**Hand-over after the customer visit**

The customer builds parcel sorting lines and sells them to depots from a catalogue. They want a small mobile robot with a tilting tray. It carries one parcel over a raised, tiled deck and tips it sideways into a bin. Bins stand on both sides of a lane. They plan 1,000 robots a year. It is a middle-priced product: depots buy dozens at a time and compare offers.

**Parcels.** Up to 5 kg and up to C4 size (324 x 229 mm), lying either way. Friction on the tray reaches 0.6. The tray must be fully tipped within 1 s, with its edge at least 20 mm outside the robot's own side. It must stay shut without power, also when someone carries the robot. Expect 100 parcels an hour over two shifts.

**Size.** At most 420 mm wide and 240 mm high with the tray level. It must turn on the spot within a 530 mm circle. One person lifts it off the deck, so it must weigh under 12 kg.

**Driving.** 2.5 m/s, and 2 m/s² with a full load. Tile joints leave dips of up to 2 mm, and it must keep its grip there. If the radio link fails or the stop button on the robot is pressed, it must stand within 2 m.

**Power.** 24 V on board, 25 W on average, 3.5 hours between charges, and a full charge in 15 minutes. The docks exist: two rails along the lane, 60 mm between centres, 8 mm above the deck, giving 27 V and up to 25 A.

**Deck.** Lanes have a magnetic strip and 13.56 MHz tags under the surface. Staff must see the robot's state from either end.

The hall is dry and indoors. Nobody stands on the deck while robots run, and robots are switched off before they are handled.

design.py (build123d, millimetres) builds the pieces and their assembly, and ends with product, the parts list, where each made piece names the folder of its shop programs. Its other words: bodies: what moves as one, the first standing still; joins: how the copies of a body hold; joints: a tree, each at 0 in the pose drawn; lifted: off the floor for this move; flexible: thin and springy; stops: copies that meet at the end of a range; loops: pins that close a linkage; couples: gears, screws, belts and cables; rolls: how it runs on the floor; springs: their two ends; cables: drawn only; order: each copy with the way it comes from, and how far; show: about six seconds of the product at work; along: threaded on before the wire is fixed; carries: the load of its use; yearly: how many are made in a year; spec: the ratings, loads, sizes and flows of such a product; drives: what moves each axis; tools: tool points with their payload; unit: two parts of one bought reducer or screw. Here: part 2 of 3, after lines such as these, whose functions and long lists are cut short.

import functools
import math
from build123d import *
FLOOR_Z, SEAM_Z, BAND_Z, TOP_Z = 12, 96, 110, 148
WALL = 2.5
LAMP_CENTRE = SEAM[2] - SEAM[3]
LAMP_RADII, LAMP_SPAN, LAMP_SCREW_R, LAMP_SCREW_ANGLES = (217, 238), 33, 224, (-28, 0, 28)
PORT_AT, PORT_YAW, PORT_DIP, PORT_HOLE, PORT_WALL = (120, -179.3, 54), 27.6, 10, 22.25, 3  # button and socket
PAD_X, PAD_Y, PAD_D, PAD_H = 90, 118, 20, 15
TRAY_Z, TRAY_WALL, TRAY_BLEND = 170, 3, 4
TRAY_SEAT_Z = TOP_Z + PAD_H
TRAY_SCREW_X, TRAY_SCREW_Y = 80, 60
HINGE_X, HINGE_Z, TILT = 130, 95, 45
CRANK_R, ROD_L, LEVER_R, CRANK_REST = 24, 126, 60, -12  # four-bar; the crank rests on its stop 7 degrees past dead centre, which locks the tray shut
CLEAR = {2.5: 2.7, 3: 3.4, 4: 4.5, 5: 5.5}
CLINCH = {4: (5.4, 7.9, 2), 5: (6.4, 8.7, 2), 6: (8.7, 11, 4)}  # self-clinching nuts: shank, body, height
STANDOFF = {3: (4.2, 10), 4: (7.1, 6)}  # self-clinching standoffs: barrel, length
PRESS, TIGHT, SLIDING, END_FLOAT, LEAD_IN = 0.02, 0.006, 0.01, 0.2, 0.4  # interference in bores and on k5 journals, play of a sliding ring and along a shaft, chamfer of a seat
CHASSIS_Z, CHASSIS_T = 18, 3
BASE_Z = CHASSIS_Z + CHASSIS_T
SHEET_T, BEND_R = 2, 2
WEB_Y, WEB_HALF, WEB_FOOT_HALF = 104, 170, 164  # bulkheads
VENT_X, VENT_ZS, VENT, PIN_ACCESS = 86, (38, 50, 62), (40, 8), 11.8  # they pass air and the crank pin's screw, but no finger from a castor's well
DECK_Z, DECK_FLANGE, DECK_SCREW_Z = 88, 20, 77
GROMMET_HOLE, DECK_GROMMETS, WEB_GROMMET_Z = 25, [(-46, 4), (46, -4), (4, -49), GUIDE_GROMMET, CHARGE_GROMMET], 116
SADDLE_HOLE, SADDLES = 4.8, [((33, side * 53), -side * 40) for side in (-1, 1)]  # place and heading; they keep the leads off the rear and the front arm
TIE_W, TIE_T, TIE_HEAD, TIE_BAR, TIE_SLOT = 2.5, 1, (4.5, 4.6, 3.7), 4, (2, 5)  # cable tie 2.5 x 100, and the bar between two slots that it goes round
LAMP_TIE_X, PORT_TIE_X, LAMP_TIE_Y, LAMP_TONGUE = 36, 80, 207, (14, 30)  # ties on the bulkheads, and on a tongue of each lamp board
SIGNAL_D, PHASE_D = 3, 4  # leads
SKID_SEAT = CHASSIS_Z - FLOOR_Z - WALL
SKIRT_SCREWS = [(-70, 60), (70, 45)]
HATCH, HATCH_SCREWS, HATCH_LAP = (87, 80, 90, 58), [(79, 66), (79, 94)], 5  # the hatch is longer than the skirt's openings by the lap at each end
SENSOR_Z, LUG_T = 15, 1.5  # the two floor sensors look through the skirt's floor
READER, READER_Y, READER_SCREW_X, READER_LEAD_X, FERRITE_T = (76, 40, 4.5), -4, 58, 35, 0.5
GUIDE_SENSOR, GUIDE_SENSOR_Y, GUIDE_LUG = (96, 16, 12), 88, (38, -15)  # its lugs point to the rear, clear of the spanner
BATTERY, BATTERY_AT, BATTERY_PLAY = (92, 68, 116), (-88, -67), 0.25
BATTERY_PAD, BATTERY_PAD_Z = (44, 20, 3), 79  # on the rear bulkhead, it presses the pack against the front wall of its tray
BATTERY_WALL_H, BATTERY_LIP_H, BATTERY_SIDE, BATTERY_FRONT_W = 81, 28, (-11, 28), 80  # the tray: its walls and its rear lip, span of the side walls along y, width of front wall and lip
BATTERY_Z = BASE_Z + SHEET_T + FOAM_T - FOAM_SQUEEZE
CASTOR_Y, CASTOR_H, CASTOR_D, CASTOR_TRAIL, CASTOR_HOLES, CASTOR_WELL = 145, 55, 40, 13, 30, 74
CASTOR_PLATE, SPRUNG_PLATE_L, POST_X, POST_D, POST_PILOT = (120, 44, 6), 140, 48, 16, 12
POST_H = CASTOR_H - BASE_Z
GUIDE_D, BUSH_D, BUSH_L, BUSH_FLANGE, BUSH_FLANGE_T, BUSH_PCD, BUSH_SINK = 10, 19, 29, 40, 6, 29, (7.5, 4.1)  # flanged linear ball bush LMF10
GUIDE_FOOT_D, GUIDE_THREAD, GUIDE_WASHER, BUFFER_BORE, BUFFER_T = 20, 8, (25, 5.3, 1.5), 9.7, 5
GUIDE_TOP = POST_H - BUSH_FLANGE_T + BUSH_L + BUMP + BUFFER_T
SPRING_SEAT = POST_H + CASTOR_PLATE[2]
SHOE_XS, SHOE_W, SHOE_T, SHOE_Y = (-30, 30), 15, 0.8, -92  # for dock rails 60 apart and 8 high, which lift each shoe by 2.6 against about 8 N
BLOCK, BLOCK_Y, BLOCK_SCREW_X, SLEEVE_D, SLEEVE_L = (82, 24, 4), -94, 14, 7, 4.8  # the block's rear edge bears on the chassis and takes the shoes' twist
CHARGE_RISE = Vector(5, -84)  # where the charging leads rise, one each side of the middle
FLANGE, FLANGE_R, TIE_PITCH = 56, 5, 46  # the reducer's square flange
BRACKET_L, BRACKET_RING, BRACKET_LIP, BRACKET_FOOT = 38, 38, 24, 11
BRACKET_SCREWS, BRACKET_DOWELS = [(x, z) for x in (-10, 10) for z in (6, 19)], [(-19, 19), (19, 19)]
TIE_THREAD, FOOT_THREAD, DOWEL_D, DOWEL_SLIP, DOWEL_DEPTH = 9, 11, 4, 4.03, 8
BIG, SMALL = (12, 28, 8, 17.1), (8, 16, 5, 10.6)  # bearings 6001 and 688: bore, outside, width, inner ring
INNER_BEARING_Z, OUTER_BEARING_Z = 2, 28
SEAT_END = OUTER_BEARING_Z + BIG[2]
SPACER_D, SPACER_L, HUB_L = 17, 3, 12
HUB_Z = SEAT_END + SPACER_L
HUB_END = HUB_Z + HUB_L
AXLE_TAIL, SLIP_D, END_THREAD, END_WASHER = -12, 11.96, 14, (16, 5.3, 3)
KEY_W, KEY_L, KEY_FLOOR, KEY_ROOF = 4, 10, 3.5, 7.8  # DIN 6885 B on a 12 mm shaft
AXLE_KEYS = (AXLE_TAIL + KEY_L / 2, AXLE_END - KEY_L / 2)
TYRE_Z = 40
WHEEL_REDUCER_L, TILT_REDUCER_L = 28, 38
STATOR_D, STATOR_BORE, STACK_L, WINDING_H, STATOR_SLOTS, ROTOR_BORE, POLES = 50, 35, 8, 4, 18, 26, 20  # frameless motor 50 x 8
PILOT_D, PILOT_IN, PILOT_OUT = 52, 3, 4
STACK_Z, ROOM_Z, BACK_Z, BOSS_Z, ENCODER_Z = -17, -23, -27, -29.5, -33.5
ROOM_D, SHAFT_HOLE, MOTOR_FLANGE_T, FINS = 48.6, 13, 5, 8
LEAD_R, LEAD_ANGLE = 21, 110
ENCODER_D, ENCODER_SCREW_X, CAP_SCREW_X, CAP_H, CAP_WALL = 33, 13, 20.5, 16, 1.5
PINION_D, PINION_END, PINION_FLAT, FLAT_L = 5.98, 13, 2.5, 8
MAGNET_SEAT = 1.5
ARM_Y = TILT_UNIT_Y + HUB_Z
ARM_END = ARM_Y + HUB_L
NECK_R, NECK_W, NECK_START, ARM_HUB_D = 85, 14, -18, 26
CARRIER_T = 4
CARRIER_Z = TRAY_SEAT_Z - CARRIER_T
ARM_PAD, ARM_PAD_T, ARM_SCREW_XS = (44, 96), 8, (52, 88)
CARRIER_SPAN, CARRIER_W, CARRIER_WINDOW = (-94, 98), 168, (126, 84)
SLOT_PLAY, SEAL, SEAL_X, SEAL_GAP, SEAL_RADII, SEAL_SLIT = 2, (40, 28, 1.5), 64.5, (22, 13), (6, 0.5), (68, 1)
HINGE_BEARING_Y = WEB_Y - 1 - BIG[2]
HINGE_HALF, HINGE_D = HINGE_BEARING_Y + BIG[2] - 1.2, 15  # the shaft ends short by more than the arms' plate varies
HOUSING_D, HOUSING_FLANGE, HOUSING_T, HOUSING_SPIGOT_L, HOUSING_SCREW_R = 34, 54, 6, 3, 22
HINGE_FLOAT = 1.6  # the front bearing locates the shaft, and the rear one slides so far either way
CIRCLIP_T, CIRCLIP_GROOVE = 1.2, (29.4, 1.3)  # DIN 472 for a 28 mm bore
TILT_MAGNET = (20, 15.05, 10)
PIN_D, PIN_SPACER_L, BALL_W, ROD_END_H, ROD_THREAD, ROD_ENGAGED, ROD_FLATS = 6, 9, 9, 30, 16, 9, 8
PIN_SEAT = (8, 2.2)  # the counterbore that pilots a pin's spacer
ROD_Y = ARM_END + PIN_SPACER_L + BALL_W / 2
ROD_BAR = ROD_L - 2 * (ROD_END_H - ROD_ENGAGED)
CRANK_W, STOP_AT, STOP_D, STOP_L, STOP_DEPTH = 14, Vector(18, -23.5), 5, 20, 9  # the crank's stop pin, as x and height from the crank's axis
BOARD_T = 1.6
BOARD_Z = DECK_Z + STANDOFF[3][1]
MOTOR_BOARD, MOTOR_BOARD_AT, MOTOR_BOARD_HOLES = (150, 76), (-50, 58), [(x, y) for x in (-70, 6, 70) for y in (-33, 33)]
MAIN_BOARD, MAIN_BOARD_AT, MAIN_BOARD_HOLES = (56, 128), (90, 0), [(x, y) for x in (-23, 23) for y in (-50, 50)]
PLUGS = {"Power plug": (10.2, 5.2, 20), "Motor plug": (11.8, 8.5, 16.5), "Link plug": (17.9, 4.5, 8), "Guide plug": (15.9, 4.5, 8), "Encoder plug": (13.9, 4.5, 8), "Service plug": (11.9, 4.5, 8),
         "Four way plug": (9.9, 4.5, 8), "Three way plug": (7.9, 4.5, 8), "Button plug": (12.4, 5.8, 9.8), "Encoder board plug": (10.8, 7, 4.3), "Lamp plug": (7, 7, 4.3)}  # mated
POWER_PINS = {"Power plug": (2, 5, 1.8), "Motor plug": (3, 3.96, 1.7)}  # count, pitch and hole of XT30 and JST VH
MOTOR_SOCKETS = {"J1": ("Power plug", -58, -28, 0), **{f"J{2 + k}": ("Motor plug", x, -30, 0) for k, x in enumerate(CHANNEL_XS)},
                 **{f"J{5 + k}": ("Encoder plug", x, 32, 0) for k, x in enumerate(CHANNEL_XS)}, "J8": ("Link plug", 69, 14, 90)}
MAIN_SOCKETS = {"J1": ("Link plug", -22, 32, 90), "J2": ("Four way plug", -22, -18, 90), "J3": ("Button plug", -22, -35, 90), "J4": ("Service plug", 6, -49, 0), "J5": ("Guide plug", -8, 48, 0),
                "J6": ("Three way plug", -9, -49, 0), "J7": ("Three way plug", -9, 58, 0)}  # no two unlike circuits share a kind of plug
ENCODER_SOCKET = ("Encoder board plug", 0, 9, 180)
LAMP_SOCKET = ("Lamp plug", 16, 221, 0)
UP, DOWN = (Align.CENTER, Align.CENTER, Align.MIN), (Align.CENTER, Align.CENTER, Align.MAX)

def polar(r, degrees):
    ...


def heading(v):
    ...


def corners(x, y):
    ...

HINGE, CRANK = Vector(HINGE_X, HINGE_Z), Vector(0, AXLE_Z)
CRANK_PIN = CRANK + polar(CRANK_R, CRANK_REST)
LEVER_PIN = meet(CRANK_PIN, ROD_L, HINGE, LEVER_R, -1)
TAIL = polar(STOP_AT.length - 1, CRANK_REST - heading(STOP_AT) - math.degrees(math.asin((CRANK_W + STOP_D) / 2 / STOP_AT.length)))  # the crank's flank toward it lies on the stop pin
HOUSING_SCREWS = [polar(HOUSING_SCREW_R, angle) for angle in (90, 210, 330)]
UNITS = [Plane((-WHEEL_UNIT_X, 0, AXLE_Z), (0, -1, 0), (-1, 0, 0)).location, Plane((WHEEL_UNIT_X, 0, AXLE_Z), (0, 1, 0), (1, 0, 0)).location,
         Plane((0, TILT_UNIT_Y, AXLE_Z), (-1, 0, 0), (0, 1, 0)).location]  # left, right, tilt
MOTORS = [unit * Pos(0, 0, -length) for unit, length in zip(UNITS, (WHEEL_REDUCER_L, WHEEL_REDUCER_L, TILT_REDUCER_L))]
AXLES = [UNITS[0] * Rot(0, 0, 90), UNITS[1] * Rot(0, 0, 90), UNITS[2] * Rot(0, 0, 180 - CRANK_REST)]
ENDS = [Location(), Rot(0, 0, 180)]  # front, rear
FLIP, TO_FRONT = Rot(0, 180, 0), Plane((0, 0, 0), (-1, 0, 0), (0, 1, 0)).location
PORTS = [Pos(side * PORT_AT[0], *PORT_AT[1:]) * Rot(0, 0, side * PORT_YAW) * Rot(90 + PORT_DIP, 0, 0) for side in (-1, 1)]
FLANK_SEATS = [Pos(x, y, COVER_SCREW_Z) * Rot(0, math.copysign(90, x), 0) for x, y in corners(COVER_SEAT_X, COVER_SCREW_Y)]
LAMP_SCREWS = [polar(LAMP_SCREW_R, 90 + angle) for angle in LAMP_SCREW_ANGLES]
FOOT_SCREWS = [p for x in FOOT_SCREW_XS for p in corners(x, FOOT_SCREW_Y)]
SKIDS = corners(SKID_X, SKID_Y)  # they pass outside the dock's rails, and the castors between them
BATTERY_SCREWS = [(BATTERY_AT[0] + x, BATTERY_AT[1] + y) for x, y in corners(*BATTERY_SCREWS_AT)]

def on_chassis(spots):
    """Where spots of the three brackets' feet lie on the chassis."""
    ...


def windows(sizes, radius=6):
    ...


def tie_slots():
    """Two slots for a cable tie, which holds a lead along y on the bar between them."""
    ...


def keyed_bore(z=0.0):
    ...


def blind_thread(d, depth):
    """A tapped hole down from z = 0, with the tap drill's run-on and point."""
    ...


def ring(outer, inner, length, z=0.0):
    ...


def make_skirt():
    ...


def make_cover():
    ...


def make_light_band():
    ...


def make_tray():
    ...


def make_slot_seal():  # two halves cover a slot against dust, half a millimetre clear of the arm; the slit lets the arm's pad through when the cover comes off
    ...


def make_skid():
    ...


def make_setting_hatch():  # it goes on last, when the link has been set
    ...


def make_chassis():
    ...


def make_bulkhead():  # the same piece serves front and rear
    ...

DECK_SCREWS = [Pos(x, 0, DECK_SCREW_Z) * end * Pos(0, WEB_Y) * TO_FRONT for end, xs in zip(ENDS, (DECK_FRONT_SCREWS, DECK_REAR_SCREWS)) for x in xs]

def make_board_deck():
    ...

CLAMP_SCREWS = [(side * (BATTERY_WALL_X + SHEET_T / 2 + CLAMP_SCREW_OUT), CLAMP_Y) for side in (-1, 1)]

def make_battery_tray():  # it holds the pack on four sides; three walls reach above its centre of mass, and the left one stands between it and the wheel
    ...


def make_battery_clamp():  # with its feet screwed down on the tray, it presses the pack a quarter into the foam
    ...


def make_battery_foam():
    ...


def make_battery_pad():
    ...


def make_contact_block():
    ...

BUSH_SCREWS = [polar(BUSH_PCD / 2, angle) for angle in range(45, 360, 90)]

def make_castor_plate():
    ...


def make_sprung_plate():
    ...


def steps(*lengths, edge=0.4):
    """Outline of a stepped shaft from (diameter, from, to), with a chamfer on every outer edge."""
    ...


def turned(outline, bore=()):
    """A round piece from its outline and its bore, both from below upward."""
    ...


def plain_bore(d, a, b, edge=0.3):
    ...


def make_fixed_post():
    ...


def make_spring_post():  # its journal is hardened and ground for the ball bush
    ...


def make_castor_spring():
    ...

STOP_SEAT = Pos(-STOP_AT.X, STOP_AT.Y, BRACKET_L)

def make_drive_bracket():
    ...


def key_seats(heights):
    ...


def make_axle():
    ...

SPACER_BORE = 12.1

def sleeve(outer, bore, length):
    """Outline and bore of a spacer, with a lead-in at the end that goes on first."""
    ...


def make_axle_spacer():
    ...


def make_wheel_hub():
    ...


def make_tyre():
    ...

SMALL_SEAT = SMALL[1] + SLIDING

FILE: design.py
MOTOR_BORE = [(SHAFT_HOLE / 2, BOSS_Z), (SHAFT_HOLE / 2, ROOM_Z - SMALL[2]), (SMALL_SEAT / 2, ROOM_Z - SMALL[2]), (SMALL_SEAT / 2, ROOM_Z - 0.4), (SMALL[1] / 2 + 0.4, ROOM_Z), (ROOM_D / 2, ROOM_Z),
              (ROOM_D / 2, STACK_Z), (STATOR_D / 2 + 0.03, STACK_Z), (STATOR_D / 2 + 0.03, -PILOT_IN - 0.3), (STATOR_D / 2 + 0.3, -PILOT_IN), (PILOT_D / 2, -PILOT_IN), (PILOT_D / 2, -0.3), (PILOT_D / 2 + 0.3, 0)]


def housing_casting():
    with BuildPart() as housing:
        with BuildSketch():
            RectangleRounded(FLANGE, FLANGE, FLANGE_R)
        extrude(amount=-MOTOR_FLANGE_T, taper=2)
        with Locations((0, 0, -MOTOR_FLANGE_T)):
            Cone(26.8, 27.2, -BACK_Z - MOTOR_FLANGE_T, align=DOWN)
        fillet(housing.edges().filter_by(GeomType.CIRCLE).sort_by(SortBy.RADIUS)[-1], 0.5)
        with BuildSketch(Plane.XY.offset(-MOTOR_FLANGE_T)):  # cooling ribs
            with PolarLocations(27.2, FINS, 180 / FINS):
                Rectangle(4, 3)
        extrude(amount=BACK_Z + MOTOR_FLANGE_T + 1, taper=1.2)
        with Locations((0, 0, BACK_Z)):
            Cone(11, 11.2, BACK_Z - BOSS_Z, align=DOWN)
            with GridLocations(2 * ENCODER_SCREW_X, 0, 2, 1):  # posts of the encoder board
                Cone(2.7, 3, BACK_Z - ENCODER_Z, align=DOWN)
        fillet([e for e in housing.edges() if abs(e.center().Z - BACK_Z) < 0.01 and math.hypot(e.center().X, e.center().Y) < CAP_SCREW_X], 0.6)
    return housing.part


LEAD, LEAD_HOLE, ENCODER_THREAD = polar(LEAD_R, LEAD_ANGLE), 5.5, 5.5


def make_motor_housing():
    with BuildPart() as housing:
        add(housing_casting())
        add(turned(MOTOR_BORE), mode=Mode.SUBTRACT)  # seats of bearing 688, stator and shield
        with GridLocations(TIE_PITCH, TIE_PITCH, 2, 2):
            Cylinder(CLEAR[4] / 2, MOTOR_FLANGE_T, align=DOWN, mode=Mode.SUBTRACT)
        with BuildSketch(Plane.XY.offset(BACK_Z)):
            with GridLocations(2 * CAP_SCREW_X, 0, 2, 1):
                Circle(1.5)
            with Locations(LEAD):
                Circle(LEAD_HOLE / 2)
        extrude(amount=ROOM_Z - BACK_Z, mode=Mode.SUBTRACT)
        with Locations(*[Pos(side * ENCODER_SCREW_X, 0, ENCODER_Z) * FLIP for side in (-1, 1)]):
            add(blind_thread(2.5, ENCODER_THREAD), mode=Mode.SUBTRACT)
    return housing.part


SHIELD = steps((PILOT_D - 0.04, -PILOT_IN, PILOT_OUT), edge=0.3)
SHIELD_BORE = [(SMALL[1] / 2 + 0.4, -PILOT_IN), (SMALL_SEAT / 2, 0.4 - PILOT_IN), (SMALL_SEAT / 2, SMALL[2] - PILOT_IN + END_FLOAT), (SHAFT_HOLE / 2, SMALL[2] - PILOT_IN + END_FLOAT),
               (SHAFT_HOLE / 2, PILOT_OUT)]


def make_motor_shield():  # it also centres the motor on the reducer
    return turned(SHIELD, SHIELD_BORE)


ROTOR_Z, ROTOR_L = STACK_Z - 2, STACK_L + 4
ROTOR_SHAFT = steps((SMALL[0] + TIGHT, BOSS_Z, ROOM_Z), (10.5, ROOM_Z, ROTOR_Z - 2), (28, ROTOR_Z - 2, ROTOR_Z), (ROTOR_BORE - 0.05, ROTOR_Z, ROTOR_Z + ROTOR_L), (10.5, ROTOR_Z + ROTOR_L, -PILOT_IN),
                    (SMALL[0] + TIGHT, -PILOT_IN, PILOT_OUT - 1), (PINION_D, PILOT_OUT - 1, PINION_END), edge=0.3)
MAGNET_BORE = 6.1


def make_rotor_shaft():  # of non-magnetic steel, which leaves the encoder magnet its field
    with BuildPart() as shaft:
        add(turned(ROTOR_SHAFT))
        with Locations((PINION_FLAT, 0, PINION_END)):  # the flat that drives the sun wheel
            Box(PINION_D, PINION_D, FLAT_L, align=(Align.MIN, Align.CENTER, Align.MAX), mode=Mode.SUBTRACT)
        with Locations((0, 0, BOSS_Z)):
            Cylinder(MAGNET_BORE / 2, MAGNET_SEAT, align=UP, mode=Mode.SUBTRACT)
    return shaft.part


CAP_NOTCH, CAP_RADII = (-11, 4), (26.4, 26.8)
CAP_TIE_Y, CAP_TONGUE_W, CAP_TONGUE_END = 34, PHASE_D + SIGNAL_D, (9, 2)  # the tongue that both leads are tied to, and its wider end
CAP_TIE = Pos(LEAD.X + SIGNAL_D / 2, CAP_TIE_Y, CAP_WALL - CAP_H)


def cap_notch():
    """The way out for the motor and encoder cables."""
    with BuildPart() as notch:
        with BuildSketch(Plane.XZ):
            Polygon((CAP_NOTCH[0] - 1, 0), (CAP_NOTCH[0], CAP_WALL - CAP_H), (CAP_NOTCH[1], CAP_WALL - CAP_H), (CAP_NOTCH[1] + 1, 0), align=None)
        extrude(amount=-FLANGE)
    return notch.part


def make_encoder_cap():
    depth = CAP_H - CAP_WALL
    with BuildPart() as cap:
        Cone(*CAP_RADII, CAP_H, align=DOWN)
        fillet(cap.edges().group_by(Axis.Z)[0], 2)
        Cone(*(r - CAP_WALL for r in CAP_RADII), depth, align=DOWN, mode=Mode.SUBTRACT)
        with GridLocations(2 * CAP_SCREW_X, 0, 2, 1):
            Cone(3.2, 3, depth, align=DOWN)
            Cone(1.6, 1.8, CAP_H, align=DOWN, mode=Mode.SUBTRACT)
        add(cap_notch(), mode=Mode.SUBTRACT)
        with BuildSketch(Plane(CAP_TIE)):
            with Locations((0, TIE_W)):
                Rectangle(CAP_TONGUE_W, CAP_TIE_Y + TIE_W - LEAD.Y, align=(Align.CENTER, Align.MAX))
                RectangleRounded(*CAP_TONGUE_END, 0.6)
        extrude(amount=-CAP_WALL)
    return cap.part


# ---------------------------------------------------------------- Tilt

def pin_hole():
    """A link screw's thread down from z = 0, with the drilled seat of its spacer."""
    r, deep = PIN_SEAT[0] / 2, PIN_SEAT[1]
    return turned([(PIN_D / 2, -HUB_L), (PIN_D / 2, -deep - 0.6 * (r - PIN_D / 2)), (r, -deep), (r, 0)])


def make_crank():
    with BuildPart() as crank:
        with BuildSketch() as outline:
            Polygon((0, 0), (CRANK_R, 0), TAIL, align=None)
            offset(amount=CRANK_W / 2)
            Circle(BIG[0])
            fillet([v for v in outline.vertices() if abs(Vector(v).length - BIG[0]) < 0.01], 10)
        extrude(amount=HUB_L)
        extrude(keyed_bore(), HUB_L, mode=Mode.SUBTRACT)
        add(turned(plain_bore(BIG[0], 0, HUB_L, LEAD_IN)), mode=Mode.SUBTRACT)
        with Locations((CRANK_R, 0, HUB_L)):
            add(pin_hole(), mode=Mode.SUBTRACT)
    return crank.part


def make_tilt_arm():  # its swan neck is an arc about the hinge, so that it always passes the cover at one place
    top, lever = CARRIER_Z - HINGE_Z, LEVER_PIN - HINGE
    with BuildPart() as arm:
        with BuildSketch() as outline:
            Circle(NECK_R + NECK_W / 2)
            Circle(NECK_R - NECK_W / 2, mode=Mode.SUBTRACT)
            Polygon((0, 0), (0, top), (-2 * NECK_R, top), polar(2 * NECK_R, 180 - NECK_START), align=None, mode=Mode.INTERSECT)
            for tip, width in ((polar(NECK_R, 180 - NECK_START), NECK_W), (lever, NECK_W + 2)):
                with Locations(tip / 2):
                    SlotCenterToCenter(tip.length, width, rotation=heading(tip))
            Circle(ARM_HUB_D / 2)
            with Locations((sum(ARM_PAD) / 2 - HINGE_X, top - ARM_PAD_T / 2)):
                RectangleRounded(ARM_PAD[1] - ARM_PAD[0], ARM_PAD_T, 1.5)
            fillet([v for v in outline.vertices() if abs(Vector(v).length - ARM_HUB_D / 2) < 0.01 and abs(v.Y) > 0.01], 3)
            fillet([v for v in outline.vertices() if abs(Vector(v).length - NECK_R + NECK_W / 2) < 0.01 and v.Y < 0], 6)
        extrude(amount=HUB_L)
        extrude(keyed_bore(), HUB_L, mode=Mode.SUBTRACT)
        add(turned(plain_bore(BIG[0], 0, HUB_L, LEAD_IN)), mode=Mode.SUBTRACT)
        with Locations(Pos(lever) * FLIP):
            add(pin_hole(), mode=Mode.SUBTRACT)
        with Locations(*[Pos(x - HINGE_X, top, HUB_L / 2) * Rot(90, 0, 0) for x in ARM_SCREW_XS]):
            Cylinder(2.5, ARM_PAD_T, align=UP, mode=Mode.SUBTRACT)
    return arm.part


HINGE_SHAFT = steps((BIG[0] - SLIDING, -HINGE_HALF, -ARM_Y), (HINGE_D, -ARM_Y, ARM_Y), (BIG[0] - SLIDING, ARM_Y, HINGE_HALF))  # the end screws clamp rings, spacers and arms
HINGE_KEYS = (ARM_Y + HUB_L / 2, -ARM_Y - HUB_L / 2)


def make_hinge_shaft():
    with BuildPart() as shaft:
        add(turned(HINGE_SHAFT))
        add(key_seats(HINGE_KEYS), mode=Mode.SUBTRACT)
        with Locations(Pos(0, 0, HINGE_HALF), FLIP * Pos(0, 0, HINGE_HALF)):
            add(blind_thread(5, END_THREAD), mode=Mode.SUBTRACT)
    return shaft.part


HINGE_SPACER = sleeve(SPACER_D, SPACER_BORE, HINGE_BEARING_Y - ARM_END)


def make_hinge_spacer():
    return turned(*HINGE_SPACER)


HOUSING_SEAT = HINGE_BEARING_Y - WEB_Y
CIRCLIP_Z = HOUSING_SEAT + BIG[2]


def housing_section(seat, bore):
    """Outline and bore of a bearing's housing, whose flange lies on z = 0."""
    return (steps((HOUSING_D, seat - 2, -HOUSING_T), (HOUSING_FLANGE, -HOUSING_T, 0), (HOUSING_D, 0, HOUSING_SPIGOT_L)),
            [(BRACKET_LIP / 2, seat - 2), (BRACKET_LIP / 2, seat), (bore / 2, seat), (bore / 2, HOUSING_SPIGOT_L - LEAD_IN), (BIG[1] / 2 + LEAD_IN, HOUSING_SPIGOT_L)])


HINGE_HOUSING, FLOATING_HOUSING = housing_section(HOUSING_SEAT, BIG[1] - PRESS), housing_section(HOUSING_SEAT - HINGE_FLOAT, BIG[1] + SLIDING)  # 28 N7 and 28 H7 for a 6001


def flanged_housing(section):
    with BuildPart() as housing:
        add(turned(*section))
        with Locations(*HOUSING_SCREWS):
            Cylinder(2, HOUSING_T, align=DOWN, mode=Mode.SUBTRACT)
    return housing.part


def make_hinge_housing():
    with BuildPart() as housing:
        add(flanged_housing(HINGE_HOUSING))
        with Locations((0, 0, CIRCLIP_Z)):
            Cylinder(CIRCLIP_GROOVE[0] / 2, CIRCLIP_GROOVE[1], align=UP, mode=Mode.SUBTRACT)
    return housing.part


def make_floating_housing():
    return flanged_housing(FLOATING_HOUSING)


ROD_RELIEF, ROD_ROUND = (4.6, 2), 9.5
ROD_SHOULDER = ROD_BAR / 2 - ROD_THREAD - ROD_RELIEF[1]
LINK_ROD = steps((6, -ROD_BAR / 2, -ROD_SHOULDER), (ROD_ROUND, -ROD_SHOULDER, ROD_SHOULDER), (6, ROD_SHOULDER, ROD_BAR / 2), edge=0.6)


def make_link_rod():  # left-hand thread at the crank, right-hand at the arm: turned by its hexagon, it sets the tray on the pads of the finished robot
    with BuildPart() as rod:
        with BuildSketch():
            RegularPolygon(ROD_FLATS / 2, 6, major_radius=False)
        extrude(amount=ROD_BAR / 2, both=True)
        add(turned(LINK_ROD), mode=Mode.INTERSECT)
        with Locations(Location(), FLIP):
            add(ring(6.5, *ROD_RELIEF, ROD_THREAD - ROD_BAR / 2), mode=Mode.SUBTRACT)
    return rod.part


PIN_PILOT, PIN_END = PIN_SEAT[0] - 0.08, PIN_SPACER_L + PIN_SEAT[1] - 0.3
PIN_SPACER = ([(4.4, 0), (4.4, 1), (6, 4), (6, PIN_SPACER_L), (PIN_PILOT / 2, PIN_SPACER_L), (PIN_PILOT / 2, PIN_END - 0.3), (PIN_PILOT / 2 - 0.3, PIN_END)],
              sleeve(12, PIN_D + 0.1, PIN_END)[1])  # bonded in by its pilot and clamped on its wide foot, it takes the bending off the screw


def make_pin_spacer():
    return turned(*PIN_SPACER)


CARRIER_SCREWS = [(x, side * (ARM_Y + HUB_L / 2)) for side in (1, -1) for x in ARM_SCREW_XS]


def make_tray_carrier():
    with BuildPart() as carrier:
        with BuildSketch():
            add(windows([(sum(CARRIER_SPAN) / 2, 0, CARRIER_SPAN[1] - CARRIER_SPAN[0], CARRIER_W)], 8))
            RectangleRounded(*CARRIER_WINDOW, 16, mode=Mode.SUBTRACT)
            with Locations(*CARRIER_SCREWS):
                Circle(CLEAR[5] / 2, mode=Mode.SUBTRACT)
            with Locations(*corners(TRAY_SCREW_X, TRAY_SCREW_Y)):
                Circle(CLINCH[5][0] / 2, mode=Mode.SUBTRACT)
        extrude(amount=CARRIER_T)
    return carrier.part


# ---------------------------------------------------------------- Boards

def bare_board(size, holes):
    with BuildPart() as board:
        with BuildSketch():
            RectangleRounded(*size, 3)
            with Locations(*holes):
                Circle(1.6, mode=Mode.SUBTRACT)
        extrude(amount=BOARD_T)
    return board.part


def make_motor_board():
    with BuildPart() as board:
        add(bare_board(MOTOR_BOARD, MOTOR_BOARD_HOLES))
        for kind, (count, pitch, d) in POWER_PINS.items():
            with Locations(*[(x, y) for name, x, y, _ in MOTOR_SOCKETS.values() if name == kind]), GridLocations(pitch, 0, count, 1):
                Hole(d / 2)
    return board.part


def make_main_board():
    return bare_board(MAIN_BOARD, MAIN_BOARD_HOLES)


def make_encoder_board():
    with BuildPart() as board:
        with BuildSketch():
            Circle(ENCODER_D / 2)
            with GridLocations(2 * ENCODER_SCREW_X, 0, 2, 1):
                Circle(CLEAR[2.5] / 2, mode=Mode.SUBTRACT)
        extrude(amount=BOARD_T)
    return board.part


def make_lamp_board():
    with BuildPart() as board:
        with BuildSketch() as outline:
            Circle(LAMP_RADII[1])
            Circle(LAMP_RADII[0], mode=Mode.SUBTRACT)
            Polygon((0, 0), polar(2 * LAMP_RADII[1], 90 - LAMP_SPAN), polar(2 * LAMP_RADII[1], 90 + LAMP_SPAN), align=None, mode=Mode.INTERSECT)
            with Locations((LAMP_SOCKET[1], LAMP_TIE_Y + LAMP_TONGUE[1] / 4)):  # the lead is tied to this tongue, so that no pull reaches the socket
                RectangleRounded(*LAMP_TONGUE, 2)
            fillet([v for v in outline.vertices() if abs(v.X - LAMP_SOCKET[1]) < LAMP_TONGUE[0] and abs(Vector(v).length - LAMP_RADII[0]) < 0.01], 1)
            with Locations((LAMP_SOCKET[1], LAMP_TIE_Y)):
                add(tie_slots(), mode=Mode.SUBTRACT)
            with Locations(*LAMP_SCREWS):
                Circle(1.6, mode=Mode.SUBTRACT)
        extrude(amount=BOARD_T)
    return board.part


# ---------------------------------------------------------------- Bought parts

HEADS = {"ISO7380": {3: (5.7, 1.65, 2), 4: (7.6, 2.2, 2.5), 5: (9.5, 2.75, 3), 6: (10.5, 3.3, 4)}, "ISO4762": {3: (5.5, 3, 2.5), 4: (7, 4, 3)}, "ISO7045": {2.5: (5, 2.1, 0), 3: (5.6, 2.4, 0)},
         "TAPPING": {2.9: (5.5, 2.4, 0)}}  # diameter, height, key


@functools.cache
def make_screw(standard, d, length):
    across, high, key = HEADS[standard][d]
    with BuildPart() as screw:
        with BuildSketch(Plane.XZ):
            with BuildLine():
                crown, skirt = (across / 2 - 0.4, high - 0.4) if standard == "ISO4762" else (across / 4, high * (0.15 if key else 0.4))
                Polyline((crown, high), (0, high), (0, -length), (0.4 * d, -length), (d / 2, 0.12 * d - length), (d / 2, 0), (across / 2, 0), (across / 2, skirt))
                RadiusArc((across / 2, skirt), (crown, high), -0.55 * across)
            make_face()
        revolve(axis=Axis.Z)
        with BuildSketch(Plane.XY.offset(high)):
            if key:
                RegularPolygon(key / 2, 6, major_radius=False)
            else:
                Rectangle(0.45 * across, 0.6)
                Rectangle(0.6, 0.45 * across)
        extrude(amount=-0.55 * high, mode=Mode.SUBTRACT)
    return screw.part


@functools.cache
def make_nut(d, flats, high):
    with BuildPart() as nut:
        Cylinder(0.58 * flats, high, align=UP)
        chamfer(nut.edges().filter_by(GeomType.CIRCLE), 0.18 * high)
        with BuildSketch():
            RegularPolygon(flats / 2, 6, major_radius=False)
            Circle(d / 2, mode=Mode.SUBTRACT)
        extrude(amount=high, mode=Mode.INTERSECT)
    return nut.part


def make_lock_nut():
    with BuildPart() as nut:
        add(make_nut(4, 7, 3.2))
        add(turned([(3.3, 3.2), (3.3, 4.5), (2.8, 5)], [(2, 3.2), (2, 5)]))
    return nut.part


@functools.cache
def make_clinch_nut(d):
    shank, body, high = CLINCH[d]
    return turned([(shank / 2, -0.9), (shank / 2, 0), (body / 2, 0), (body / 2, high)], [(d / 2, -0.9), (d / 2, high)])


@functools.cache
def make_standoff(d):
    return ring(STANDOFF[d][0], d, STANDOFF[d][1])


def make_guide_bush():
    low, high, seal = -BUSH_FLANGE_T, BUSH_L - BUSH_FLANGE_T, 7.7
    with BuildPart() as bush:
        add(turned(steps((BUSH_FLANGE, low, 0), (BUSH_D, 0, high)), [(seal, low), (seal, low + 0.6), (GUIDE_D / 2 + 0.02, low + 0.6), (GUIDE_D / 2 + 0.02, high - 0.6), (seal, high - 0.6), (seal, high)]))
        with Locations(*[Pos(p.X, p.Y, low) * FLIP for p in BUSH_SCREWS]):
            CounterBoreHole(CLEAR[4] / 2, BUSH_SINK[0] / 2, BUSH_SINK[1], BUSH_FLANGE_T)
    return bush.part


def make_circlip():
    outer, back, lug, gap = CIRCLIP_GROOVE[0] / 2, 2.9, 4.8, 5.4
    with BuildPart() as clip:
        with BuildSketch():
            Circle(outer)
            with Locations((0, -0.2 * back)):
                Circle(outer - 0.8 * back, mode=Mode.SUBTRACT)
            with PolarLocations(outer - lug / 2 - 0.1, 2, -110, 80):
                Circle(lug / 2)
                Circle(1, mode=Mode.SUBTRACT)
            Rectangle(gap, 2 * outer, align=(Align.CENTER, Align.MAX), mode=Mode.SUBTRACT)
        extrude(amount=CIRCLIP_T)
    return clip.part


def make_inner_ring(bearing):
    bore, _, width, shoulder = bearing
    return ring(shoulder, bore, width)


def make_outer_ring(bearing):
    _, outer, width, shoulder = bearing
    seal, land = shoulder / 2 + 0.1, outer / 2 - (shoulder - bearing[0]) / 2
    return turned([(outer / 2, 0), (outer / 2, width)], [(land, 0), (land, 0.3), (seal, 0.3), (seal, width - 0.3), (land, width - 0.3), (land, width)])


def make_key():
    with BuildPart() as key:
        Box(KEY_L, KEY_W, KEY_W, align=UP)
        chamfer(key.edges(), 0.2)
    return key.part


def make_dowel(d, length):
    return turned(steps((d, 0, length)))


def make_magnet():  # magnetised across its diameter
    return turned(steps((6, 0, 2.5), edge=0.2))


def make_stator():
    with BuildPart() as stack:
        with BuildSketch():
            Circle(STATOR_D / 2)
            Circle(STATOR_BORE / 2, mode=Mode.SUBTRACT)
            with PolarLocations(STATOR_BORE / 2, STATOR_SLOTS):
                Rectangle(2.4, 1.2, mode=Mode.SUBTRACT)
        extrude(amount=STACK_L)
    return stack.part


def make_windings():
    outer, inner = STATOR_D - 3.2, STATOR_BORE + 2.6
    with BuildPart() as windings:
        add([ring(outer, inner, WINDING_H, z) for z in (-WINDING_H, STACK_L)])
        ends = windings.edges().filter_by(GeomType.CIRCLE).group_by(Axis.Z)
        chamfer(ends[0] + ends[-1], 1.2)
        with Locations((0, 0, -WINDING_H), (0, 0, STACK_L + WINDING_H)), PolarLocations((outer + inner) / 4, STATOR_SLOTS):
            Box(7, 0.8, 1.5 * WINDING_H, mode=Mode.SUBTRACT)
        with Locations((LEAD.X, LEAD.Y, -2)):  # the sleeved phase leads
            Cylinder(2, STACK_Z - BACK_Z - 1.5, align=DOWN)
    return windings.part


def make_rotor():
    with BuildPart() as rotor:
        with BuildSketch():
            Circle(STATOR_BORE / 2 - 0.6)
            Circle(ROTOR_BORE / 2, mode=Mode.SUBTRACT)
            with PolarLocations(STATOR_BORE / 2 - 0.6, POLES):
                Rectangle(4.3, 0.5, mode=Mode.SUBTRACT)
        extrude(amount=ROTOR_L)
    return rotor.part


def make_reducer_case(length):
    with BuildPart() as case:
        for z, thick in ((-6, 6), (-length, 8)):
            with BuildSketch(Plane.XY.offset(z)):
                RectangleRounded(FLANGE, FLANGE, FLANGE_R)
                with GridLocations(TIE_PITCH, TIE_PITCH, 2, 2):
                    Circle(CLEAR[4] / 2, mode=Mode.SUBTRACT)
            extrude(amount=thick)
        Cylinder(25, length, align=DOWN)
        Cylinder(BIG[1] / 2 - 0.02, INNER_BEARING_Z - END_FLOAT, align=UP)
        add(turned([(PILOT_D / 2, -length), (PILOT_D / 2, PILOT_OUT - length), (20, PILOT_OUT - length), (20, -3), (12, -3), (12, INNER_BEARING_Z)]), mode=Mode.SUBTRACT)
    return case.part


def make_reducer_carrier(length):
    back = PILOT_OUT + 1 - length
    with BuildPart() as carrier:
        add(turned([(19.7, back), (19.7, -3.2), (11.9, -3.2), (11.9, 0)], [(5.2, back), (5.2, back + 9.5), (0, back + 9.5), (0, 0)]))
        extrude(keyed_bore(), AXLE_TAIL - 0.5, mode=Mode.SUBTRACT)
    return carrier.part


def make_reducer_sun():
    with BuildPart() as sun:
        with BuildSketch() as bore:
            Circle(3)
            with Locations((PINION_FLAT + 0.02, 0)):
                Rectangle(6, 6, align=(Align.MIN, Align.CENTER), mode=Mode.SUBTRACT)
        Cylinder(5, FLAT_L + 1.3, align=UP)
        extrude(bore.sketch, FLAT_L + 0.3, mode=Mode.SUBTRACT)
    return sun.part


def make_rod_end():
    with BuildPart() as body:
        Cylinder(9, 6.75, rotation=(90, 0, 0))
        fillet(body.edges().filter_by(GeomType.CIRCLE), 1)
        with BuildSketch(Plane.XY.offset(-ROD_END_H)):
            RegularPolygon(5.5, 6, major_radius=False)
        extrude(amount=5)
        with Locations((0, 0, -ROD_END_H)):
            Cylinder(5, ROD_END_H - 7.7, align=UP)
            Cylinder(3, 12, align=UP, mode=Mode.SUBTRACT)
        Sphere(6.38, mode=Mode.SUBTRACT)
    return body.part


def make_rod_end_ball():
    with BuildPart() as ball:
        Sphere(6.35)
        Box(12.7, BALL_W, 12.7, mode=Mode.INTERSECT)
        Cylinder(3, BALL_W, rotation=(90, 0, 0), mode=Mode.SUBTRACT)
    return ball.part


def make_castor_mount():
    with BuildPart() as mount:
        with BuildSketch():
            RectangleRounded(40, 40, 5)
            with GridLocations(CASTOR_HOLES, CASTOR_HOLES, 2, 2):
                Circle(CLEAR[4] / 2, mode=Mode.SUBTRACT)
        extrude(amount=-2)
        add(turned([(5.5, -11), (5.5, -9.2), (4, -9.2), (4, -7), (13, -7), (14, -2)]))  # ball race and king pin
    return mount.part


CASTOR_AXLE = (0, -CASTOR_TRAIL, CASTOR_D / 2 - CASTOR_H)


def make_castor_fork():
    _, y, z = CASTOR_AXLE
    with BuildPart() as fork:
        with BuildSketch(Plane.YZ) as cheek:
            Polygon((11, -7.1), (-14, -7.1), (y - 6, z - 5), (y + 4, z - 5), align=None)
            fillet(cheek.vertices().group_by(Axis.Y)[0], 4)
        extrude(amount=10.5, both=True)
        with Locations((0, 0, -9.1)):
            Box(17, 60, 60, align=DOWN, mode=Mode.SUBTRACT)
            Cylinder(14, 2, align=UP)
            Cylinder(4.1, 2, align=UP, mode=Mode.SUBTRACT)
        with Locations(CASTOR_AXLE):
            Cylinder(2.5, 21.8, rotation=(0, 90, 0))
    return fork.part


def make_castor_wheel():
    with BuildPart() as wheel:
        Cylinder(CASTOR_D / 2, 16.6)
        fillet(wheel.edges().filter_by(GeomType.CIRCLE), 3)
        add([ring(28, 12, 2, z) for z in (-8.3, 6.3)], mode=Mode.SUBTRACT)
        Hole(2.55)
    return wheel.part


def make_grommet():
    flange, groove = GROMMET_HOLE / 2 + 3, GROMMET_HOLE / 2
    return turned([(flange - 0.8, -SHEET_T - 2), (flange, -SHEET_T - 1.2), (flange, -SHEET_T), (groove, -SHEET_T), (groove, 0), (flange, 0), (flange, 1.2), (flange - 0.8, 2)], plain_bore(19, -SHEET_T - 2, 2))


def make_pad_stud():
    return turned([(PAD_D / 2 - 1, -1.5), (PAD_D / 2 - 1, 0), (3, 0), (3, 17.4), (2.4, 18)])


def make_rest_pad():
    with BuildPart() as pad:
        Cone(8.4, PAD_D / 2, PAD_H, align=DOWN)
        fillet(pad.edges().group_by(Axis.Z)[0], 1.2)
        Cylinder(PAD_D / 2 - 1, 1.5, align=DOWN, mode=Mode.SUBTRACT)
    return pad.part


BUTTON_L, BUTTON_TAGS, SOCKET_L = 30, 7, 22  # behind the panel


def make_button_body():
    with BuildPart() as body:
        add(turned([(10, -BUTTON_L), (10, -16), (11, -16), (11, 0), (12.5, 0), (12.5, 1.4), (11.7, 2.2)], [(0, -BUTTON_L), (0, -3.3), (8.6, -3.3), (8.6, 2.2)]))
        with Locations((0, 0, -BUTTON_L)), GridLocations(5.5, 0, 3, 1):  # the changeover contact's tags
            Box(0.5, 2.8, BUTTON_TAGS, align=DOWN)
        with Locations((0, 0, -BUTTON_L)), GridLocations(0, 13, 1, 2):  # the light ring's tags
            Box(2.8, 0.5, BUTTON_TAGS, align=DOWN)
    return body.part


def make_button():
    return turned(steps((17, -0.3, 2.5), edge=0.25))


def make_service_socket():
    with BuildPart() as socket:
        add(turned([(9, -SOCKET_L), (9, -16), (11, -16), (11, 0), (12.5, 0), (12.5, 0.6), (12, 1)], [(0, -SOCKET_L), (0, -9), (9, -9), (9.5, 1)]))
        with Locations((0, 0, -9)):
            with PolarLocations(3.8, 4, 45):
                Cylinder(0.75, 6, align=UP)
            with Locations((0, 8.5)):
                Box(2, 2, 8, align=UP)
    return socket.part


BATTERY_LEADS = [(x, BATTERY[1] / 2, 104) for x in (-22.5, -17.5)]
CHARGE_PORT, CHARGE_PLUG, CHARGE_INSERT, CHARGE_PITCH = Pos(BATTERY[0] / 2, CHARGE_RISE.Y - BATTERY_AT[1], 82) * Rot(0, 90, 90), (8, 16, 16), 7, 7.2  # XT60


def make_battery():
    with BuildPart() as battery:
        Box(*BATTERY, align=UP)
        fillet(battery.edges(), 3)
        with Locations(*[Pos(p) * Rot(90, 0, 0) for p in BATTERY_LEADS]):
            Cylinder(2.4, 3)
        with Locations(CHARGE_PORT):
            Box(*(v - 2 * PRESS for v in CHARGE_PLUG[:2]), CHARGE_INSERT, align=DOWN, mode=Mode.SUBTRACT)
    return battery.part


def make_charge_plug():
    with BuildPart() as plug:
        Box(*CHARGE_PLUG, align=UP)
        chamfer(plug.edges().filter_by(Axis.Z).group_by(Axis.Y)[-1], 2)
    return plug.part

def make_wire_saddle():
    with BuildPart() as saddle:
        with BuildSketch(Plane.YZ):
            with Locations((0, 22)):
                RectangleRounded(15, 44, 3)
                RectangleRounded(12, 41, 1.5, mode=Mode.SUBTRACT)
            with Locations((0, 44)):
                Rectangle(0.6, 6, mode=Mode.SUBTRACT)
        extrude(amount=SADDLE_HOLE / 2, both=True)
        add(turned([(1.5, -SHEET_T - 4), (SADDLE_HOLE / 2 + 0.5, -SHEET_T), (SADDLE_HOLE / 2 - 0.05, -SHEET_T), (SADDLE_HOLE / 2 - 0.05, 0)]))
        Box(8, 1.6, 8, align=DOWN, mode=Mode.SUBTRACT)
    return saddle.part


def make_cable_tie(bar, thick, lead):
    """A tie drawn tight round a bar under z = 0, and round leads of that height which lie on it along y."""
    with BuildPart() as tie:
        with BuildSketch(Plane.XZ) as loop:
            with Locations((0, (lead - thick) / 2)):
                RectangleRounded(bar + 2 * TIE_T, thick + lead + 2 * TIE_T, TIE_T)
                Rectangle(bar, thick + lead, mode=Mode.SUBTRACT)
            fillet([v for v in loop.vertices() if abs(v.Y - lead) < 0.01 and abs(v.X) < (bar + TIE_T) / 2], SIGNAL_D / 2)
        extrude(amount=TIE_W / 2, both=True)
        with Locations((0, 0, lead)):
            Box(*TIE_HEAD, align=UP)
    return tie.part


def floor_sensor(size, x, y=0):
    """A potted case with two lugs that lie under the chassis, and whose screws stand at x to either side and at y."""
    with BuildPart() as sensor:
        with BuildSketch():
            RectangleRounded(*size[:2], 3)
        extrude(amount=size[2])
        with BuildSketch(Plane.XY.offset(CHASSIS_Z - SENSOR_Z)):
            for side in (-1, 1):
                screw, root = Vector(side * x, y), Vector(side * min(x, size[0] / 2), 0)
                SlotCenterPoint((screw + root) / 2, screw, 10)
                with Locations(screw):
                    Circle(CLEAR[3] / 2, mode=Mode.SUBTRACT)
        extrude(amount=-LUG_T)
    return sensor.part


def make_tag_reader():
    return floor_sensor(READER, READER_SCREW_X)


def make_reader_ferrite():  # it screens the coil from the tilt drive above
    with BuildPart() as ferrite:
        with BuildSketch():
            RectangleRounded(*READER[:2], 3)
            with Locations((READER_LEAD_X, 0)):
                Circle(2, mode=Mode.SUBTRACT)
        extrude(amount=FERRITE_T)
    return ferrite.part


def make_guide_sensor():  # it measures how far the robot stands beside the deck's magnetic strip
    return floor_sensor(GUIDE_SENSOR, *GUIDE_LUG)


BARREL_START, BARREL_END, BARREL_Z = 7.5, 13.7, 2.9


def make_ring_terminal():
    with BuildPart() as terminal:
        with BuildSketch():
            Circle(4.75)
            Rectangle(9, 4.8, align=(Align.MIN, Align.CENTER))
            Circle(2.15, mode=Mode.SUBTRACT)
        extrude(amount=1)
        with BuildSketch(Plane.YZ.offset(BARREL_START)):
            with Locations((0, BARREL_Z)):
                Circle(2.8)
                Circle(1.8, mode=Mode.SUBTRACT)
        extrude(amount=BARREL_END - BARREL_START)
    return terminal.part


@functools.cache
def make_plug(kind):
    """A keyed socket with its plug pushed home."""
    length, width, high = PLUGS[kind]
    with BuildPart() as plug:
        Box(length, width, 0.7 * high, align=UP)
        Box(length - 1, width - 1, high, align=UP)
        with Locations((0, width / 2 - 0.5)):
            Box(length / 3, 1, 0.9 * high, align=UP)
    return plug.part


# ---------------------------------------------------------------- Assembly

CASTORS = [Pos(0, side * CASTOR_Y, CASTOR_H) for side in (1, -1)]
SPRING_POSTS, FIXED_POSTS = ([Pos(x, side * CASTOR_Y, BASE_Z) for x in (-POST_X, POST_X)] for side in (1, -1))
HINGE_ENDS = [Pos(HINGE_X, 0, HINGE_Z) * end * TO_FRONT for end in ENDS]
HINGE_PLACE = Pos(HINGE_X, 0, HINGE_Z) * Rot(90, 0, 0)
PINS = [Pos(p.X, ARM_END, p.Y) * TO_FRONT for p in (CRANK_PIN, LEVER_PIN)]
ROD = Pos((CRANK_PIN.X + LEVER_PIN.X) / 2, ROD_Y, (CRANK_PIN.Y + LEVER_PIN.Y) / 2) * Rot(0, 90 - heading(LEVER_PIN - CRANK_PIN), 0)
ROD_WAYS = [ROD * FLIP, ROD]
SHOES = [Pos(x, SHOE_Y, BASE_Z) for x in SHOE_XS]
TERMINALS = [shoe * Pos(0, 0, SLEEVE_L) * Rot(0, 0, heading(Vector(math.copysign(CHARGE_RISE.X, x) - x, CHARGE_RISE.Y - SHOE_Y))) for shoe, x in zip(SHOES, SHOE_XS)]
BATTERY_PLACE, BATTERY_TRAY = Pos(*BATTERY_AT, BATTERY_Z), Pos(*BATTERY_AT, BASE_Z)
CLAMP_SEATS = [BATTERY_TRAY * Pos(x, y, BATTERY_WALL_H) for x, y in CLAMP_SCREWS]
CHARGE_PLACE = BATTERY_PLACE * CHARGE_PORT * Pos(0, 0, -CHARGE_INSERT)
ENCODERS = [motor * Pos(0, 0, ENCODER_Z) * FLIP for motor in MOTORS]
LAMPS = [end * Pos(0, LAMP_CENTRE, BAND_Z - WALL) * FLIP for end in ENDS]
BOARDS = {"Motor board-1": (Pos(*MOTOR_BOARD_AT, BOARD_Z), MOTOR_SOCKETS), "Main board-1": (Pos(*MAIN_BOARD_AT, BOARD_Z), MAIN_SOCKETS),
          **{f"Encoder board-{k}": (place, {"J1": ENCODER_SOCKET}) for k, place in enumerate(ENCODERS, 1)}, **{f"Lamp board-{k}": (place, {"J1": LAMP_SOCKET}) for k, place in enumerate(LAMPS, 1)}}
SOCKETS = {(board, ref): (kind, place * Pos(x, y, BOARD_T) * Rot(0, 0, angle)) for board, (place, sockets) in BOARDS.items() for ref, (kind, x, y, angle) in sockets.items()}
PORT_TIE_Z = sum(VENT_ZS[1:]) / 2  # the bar between two vents
WEB_TIES = [end * Plane((x, WEB_Y + SHEET_T, z), (0, 0, 1), (0, 1, 0)).location
            for end, x, z in [(end, LAMP_TIE_X, WEB_GROMMET_Z) for end in ENDS] + [(ENDS[1], side * PORT_TIE_X, PORT_TIE_Z) for side in (1, -1)]]  # front lamp, rear lamp, button, socket
LAMP_TIES = [lamp * Pos(LAMP_SOCKET[1], LAMP_TIE_Y, BOARD_T) for lamp in LAMPS]
MOTOR_TIES = [motor * Pos(0, 0, BACK_Z) * CAP_TIE for motor in MOTORS]
KEYED = Pos(KEY_FLOOR, 0, 0) * Rot(0, 90, 0)


def copies(piece, places, z=0.0, turn=Location()):
    """The piece at each place, shifted along that place's z and then turned."""
    return [(place if isinstance(place, Location) else Pos(place)) * Pos(0, 0, z) * turn * piece for place in places]


def each(places, spots):
    return [place * Pos(spot) for place in places for spot in spots]


def plugs(kind):
    return [place * make_plug(kind) for name, place in SOCKETS.values() if name == kind]


if __name__ == "__main__":
    ties, key, washer = corners(TIE_PITCH / 2, TIE_PITCH / 2), make_key(), ring(*END_WASHER)
    axle_bearings = each(UNITS, [(0, 0, INNER_BEARING_Z), (0, 0, OUTER_BEARING_Z)])
    motor_bearings = each(MOTORS, [(0, 0, ROOM_Z - SMALL[2]), (0, 0, -PILOT_IN)])
    assembly = Compound(children=[
        Pos(0, 0, CHASSIS_Z) * make_chassis(),  # Chassis-1
        Location() * make_skirt(),  # Skirt-1
        Location() * make_cover(),  # Cover-1
        *copies(make_light_band(), ENDS),  # Light band
        Location() * make_tray(),  # Tray-1
        *copies(make_slot_seal(), [Pos(SEAL_X, y, TOP_Z) * end for y in HINGE_KEYS for end in ENDS]),  # Slot seal
        *copies(make_skid(), SKIDS, FLOOR_Z),  # Skid
        *copies(make_screw("ISO7380", 4, 12), SKIDS, FLOOR_Z + SKID_SEAT - WALL, FLIP),  # Skid screw
        *copies(make_screw("ISO7380", 4, 12), SKIRT_SCREWS, FLOOR_Z, FLIP),  # Skirt screw
        Pos(0, 0, FLOOR_Z - SHEET_T) * make_setting_hatch(),  # Setting hatch-1
        *copies(make_screw("ISO7380", 4, 16), HATCH_SCREWS, FLOOR_Z - SHEET_T, FLIP),  # Hatch screw
        *copies(make_clinch_nut(4), SKIDS + SKIRT_SCREWS + HATCH_SCREWS, BASE_Z),  # Skirt nut
        *copies(make_screw("ISO7380", 4, 8), FLANK_SEATS, WALL),  # Cover screw
        *copies(make_standoff(4), FLANK_SEATS, -STANDOFF[4][1]),  # Cover standoff
        *copies(make_rest_pad(), corners(PAD_X, PAD_Y), TOP_Z, FLIP),  # Rest pad
        *copies(make_pad_stud(), corners(PAD_X, PAD_Y), TOP_Z, FLIP),  # Pad stud
        *copies(make_clinch_nut(6), corners(PAD_X, PAD_Y), TOP_Z - WALL - SHEET_T, FLIP),  # Pad nut
        PORTS[0] * make_button_body(),  # Button body-1
        PORTS[0] * make_button(),  # Button-1
        PORTS[0] * Pos(0, 0, -PORT_WALL) * FLIP * make_nut(22, 25, 3),  # Button nut-1
        PORTS[1] * make_service_socket(),  # Service socket-1
        PORTS[1] * Pos(0, 0, -PORT_WALL) * FLIP * make_nut(22, 25, 3),  # Socket nut-1

        *copies(make_bulkhead(), ENDS),  # Bulkhead
        *copies(make_screw("ISO7380", 4, 8), FOOT_SCREWS, BASE_Z + SHEET_T),  # Foot screw
        *copies(make_clinch_nut(4), FOOT_SCREWS, CHASSIS_Z, FLIP),  # Foot nut
        Location() * make_board_deck(),  # Board deck-1
        *copies(make_screw("ISO7380", 4, 8), DECK_SCREWS, SHEET_T),  # Deck screw
        *copies(make_clinch_nut(4), DECK_SCREWS, -SHEET_T, FLIP),  # Deck nut
        *copies(make_grommet(), [Pos(x, y, DECK_Z + SHEET_T) for x, y in DECK_GROMMETS] + [end * Pos(0, WEB_Y + SHEET_T, WEB_GROMMET_Z) * TO_FRONT for end in ENDS]),  # Grommet

        *copies(make_drive_bracket(), UNITS),  # Drive bracket
        *copies(make_screw("ISO7380", 5, 12), on_chassis(BRACKET_SCREWS), CHASSIS_Z, FLIP),  # Bracket screw
        *copies(make_dowel(DOWEL_D, 10), on_chassis(BRACKET_DOWELS), CHASSIS_Z),  # Dowel
        *copies(make_axle(), AXLES),  # Axle
        *copies(make_inner_ring(BIG), axle_bearings),  # Axle bearing inner
        *copies(make_outer_ring(BIG), axle_bearings),  # Axle bearing outer
        *copies(key, each(AXLES, [(0, 0, z) for z in AXLE_KEYS]), 0, KEYED),  # Axle key
        *copies(make_axle_spacer(), AXLES, SEAT_END),  # Axle spacer
        *copies(washer, AXLES, HUB_END),  # Axle washer
        *copies(make_screw("ISO7380", 5, 16), AXLES, HUB_END + END_WASHER[2]),  # Axle screw
        *copies(make_wheel_hub(), AXLES[:2], TYRE_Z),  # Wheel hub
        *copies(make_tyre(), AXLES[:2], TYRE_Z),  # Tyre
        *copies(make_reducer_case(WHEEL_REDUCER_L), UNITS[:2]),  # Wheel reducer case
        *copies(make_reducer_carrier(WHEEL_REDUCER_L), AXLES[:2]),  # Wheel reducer carrier
        *copies(make_reducer_sun(), MOTORS[:2], PINION_END - FLAT_L),  # Wheel reducer sun
        UNITS[2] * make_reducer_case(TILT_REDUCER_L),  # Tilt reducer case-1
        AXLES[2] * make_reducer_carrier(TILT_REDUCER_L),  # Tilt reducer carrier-1
        MOTORS[2] * Pos(0, 0, PINION_END - FLAT_L) * make_reducer_sun(),  # Tilt reducer sun-1
        *copies(make_screw("ISO4762", 4, 40), each(MOTORS[:2], ties), -MOTOR_FLANGE_T, FLIP),  # Wheel tie screw
        *copies(make_screw("ISO4762", 4, 50), each(MOTORS[2:], ties), -MOTOR_FLANGE_T, FLIP),  # Tilt tie screw
        *copies(make_motor_housing(), MOTORS),  # Motor housing
        *copies(make_motor_shield(), MOTORS),  # Motor shield
        *copies(make_stator(), MOTORS, STACK_Z),  # Stator
        *copies(make_windings(), MOTORS, STACK_Z),  # Windings
        *copies(make_rotor(), MOTORS, ROTOR_Z),  # Rotor
        *copies(make_rotor_shaft(), MOTORS),  # Rotor shaft
        *copies(make_inner_ring(SMALL), motor_bearings),  # Motor bearing inner
        *copies(make_outer_ring(SMALL), motor_bearings),  # Motor bearing outer
        *copies(make_magnet(), MOTORS, BOSS_Z + MAGNET_SEAT, FLIP),  # Encoder magnet
        *copies(make_encoder_board(), ENCODERS),  # Encoder board
        *copies(make_screw("ISO7045", 2.5, 6), each(ENCODERS, [(-ENCODER_SCREW_X, 0), (ENCODER_SCREW_X, 0)]), BOARD_T),  # Encoder screw
        *copies(make_encoder_cap(), MOTORS, BACK_Z),  # Encoder cap
        *copies(make_screw("ISO4762", 3, 20), each(MOTORS, [(-CAP_SCREW_X, 0), (CAP_SCREW_X, 0)]), BACK_Z - CAP_H, FLIP),  # Cap screw

        AXLES[2] * Pos(0, 0, HUB_Z) * make_crank(),  # Crank-1
        ROD * make_link_rod(),  # Link rod-1
        UNITS[2] * STOP_SEAT * Pos(0, 0, -STOP_DEPTH) * make_dowel(STOP_D, STOP_L),  # Stop pin-1
        *copies(make_rod_end(), ROD_WAYS[:1], ROD_L / 2),  # Left-hand rod end
        *copies(make_rod_end_ball(), ROD_WAYS[:1], ROD_L / 2),  # Left-hand rod end ball
        *copies(make_nut(6, 10, 3), ROD_WAYS[:1], ROD_L / 2 - ROD_END_H, FLIP),  # Left-hand jam nut
        *copies(make_rod_end(), ROD_WAYS[1:], ROD_L / 2),  # Rod end
        *copies(make_rod_end_ball(), ROD_WAYS[1:], ROD_L / 2),  # Rod end ball
        *copies(make_nut(6, 10, 3), ROD_WAYS[1:], ROD_L / 2 - ROD_END_H, FLIP),  # Jam nut
        *copies(make_pin_spacer(), PINS, PIN_SPACER_L, FLIP),  # Pin spacer
        *copies(make_screw("ISO7380", PIN_D, 30), PINS, PIN_SPACER_L + BALL_W),  # Link screw
        HINGE_PLACE * make_hinge_shaft(),  # Hinge shaft-1
        *copies(key, each([HINGE_PLACE], [(0, 0, -y) for y in HINGE_KEYS]), 0, KEYED),  # Hinge key
        *copies(make_tilt_arm(), each([HINGE_PLACE], [(0, 0, -ARM_END), (0, 0, ARM_Y)])),  # Tilt arm
        *copies(make_hinge_spacer(), HINGE_ENDS, ARM_END),  # Hinge spacer
        *copies(make_inner_ring(BIG), HINGE_ENDS, HINGE_BEARING_Y),  # Hinge bearing inner
        *copies(make_outer_ring(BIG), HINGE_ENDS, HINGE_BEARING_Y),  # Hinge bearing outer
        *copies(washer, HINGE_ENDS, HINGE_BEARING_Y + BIG[2]),  # Hinge washer
        *copies(make_screw("ISO7380", 5, 16), HINGE_ENDS, HINGE_BEARING_Y + BIG[2] + END_WASHER[2]),  # Hinge screw
        *copies(make_hinge_housing(), HINGE_ENDS[:1], WEB_Y),  # Hinge housing
        *copies(make_circlip(), HINGE_ENDS[:1], WEB_Y + CIRCLIP_Z + CIRCLIP_GROOVE[1] - CIRCLIP_T),  # Hinge circlip
        *copies(make_floating_housing(), HINGE_ENDS[1:], WEB_Y),  # Floating housing
        *copies(ring(*TILT_MAGNET), HINGE_ENDS[1:], ARM_Y - TILT_MAGNET[2]),  # Tilt magnet
        *copies(make_screw("ISO7380", 4, 8), each(HINGE_ENDS, HOUSING_SCREWS), WEB_Y + SHEET_T),  # Housing screw
        Pos(0, 0, CARRIER_Z) * make_tray_carrier(),  # Tray carrier-1
        *copies(make_screw("ISO7380", 5, 12), CARRIER_SCREWS, TRAY_SEAT_Z),  # Carrier screw
        *copies(make_clinch_nut(5), corners(TRAY_SCREW_X, TRAY_SCREW_Y), CARRIER_Z, FLIP),  # Tray nut
        *copies(make_screw("ISO7380", 5, 12), corners(TRAY_SCREW_X, TRAY_SCREW_Y), TRAY_SEAT_Z + TRAY_WALL),  # Tray screw

        CASTORS[0] * make_sprung_plate(),  # Sprung plate-1
        CASTORS[1] * make_castor_plate(),  # Castor plate-1
        *copies(make_castor_mount(), CASTORS),  # Castor mount
        *copies(make_castor_fork(), CASTORS),  # Castor fork
        *copies(make_castor_wheel(), each(CASTORS, [CASTOR_AXLE]), 0, Rot(0, 90, 0)),  # Castor wheel
        *copies(make_screw("ISO7380", 4, 8), each(CASTORS, corners(CASTOR_HOLES / 2, CASTOR_HOLES / 2)), -2, FLIP),  # Castor screw
        *copies(make_spring_post(), SPRING_POSTS),  # Spring post
        *copies(make_guide_bush(), SPRING_POSTS, POST_H),  # Guide bush
        *copies(make_screw("ISO4762", 4, 8), each(SPRING_POSTS, BUSH_SCREWS), POST_H - BUSH_FLANGE_T + BUSH_SINK[1], FLIP),  # Bush screw
        *copies(make_castor_spring(), SPRING_POSTS, SPRING_SEAT),  # Castor spring
        *copies(ring(BUSH_D, BUFFER_BORE, BUFFER_T), SPRING_POSTS, GUIDE_TOP - BUFFER_T),  # Castor buffer
        *copies(ring(*GUIDE_WASHER), SPRING_POSTS, GUIDE_TOP),  # Guide washer
        *copies(make_screw("ISO7380", 5, 8), SPRING_POSTS, GUIDE_TOP + GUIDE_WASHER[2]),  # Guide screw
        *copies(make_fixed_post(), FIXED_POSTS),  # Fixed post
        *copies(washer, FIXED_POSTS, POST_H + CASTOR_PLATE[2]),  # Plate washer
        *copies(make_screw("ISO7380", 5, 16), FIXED_POSTS, POST_H + CASTOR_PLATE[2] + END_WASHER[2]),  # Plate screw
        *copies(make_screw("ISO7380", 5, 12), SPRING_POSTS + FIXED_POSTS, -CHASSIS_T, FLIP),  # Post screw

        BATTERY_TRAY * make_battery_tray(),  # Battery tray-1
        *copies(make_screw("ISO7380", 3, 5), BATTERY_SCREWS, BASE_Z + SHEET_T),  # Battery tray screw
        BATTERY_TRAY * Pos(0, 0, SHEET_T) * make_battery_foam(),  # Battery foam-1
        Pos(BATTERY_AT[0], -WEB_Y, BATTERY_PAD_Z) * TO_FRONT * make_battery_pad(),  # Battery pad-1
        BATTERY_PLACE * make_battery(),  # Battery-1
        BATTERY_TRAY * Pos(0, 0, BATTERY_WALL_H) * make_battery_clamp(),  # Battery clamp-1
        *copies(make_screw("ISO7380", 4, 8), CLAMP_SEATS, SHEET_T),  # Clamp screw
        *copies(make_clinch_nut(4), CLAMP_SEATS, -SHEET_T, FLIP),  # Clamp nut
        CHARGE_PLACE * make_charge_plug(),  # Charge plug-1
        *copies(make_wire_saddle(), [Pos(*spot, DECK_Z + SHEET_T) * Rot(0, 0, angle) for spot, angle in SADDLES]),  # Wire saddle
        *copies(make_cable_tie(TIE_BAR, SHEET_T, SIGNAL_D), WEB_TIES),  # Bulkhead tie
        *copies(make_cable_tie(TIE_BAR, BOARD_T, SIGNAL_D), LAMP_TIES),  # Lamp tie
        *copies(make_cable_tie(CAP_TONGUE_W, CAP_WALL, PHASE_D), MOTOR_TIES),  # Motor tie
        Pos(0, BLOCK_Y, BASE_Z) * make_contact_block(),  # Contact block-1
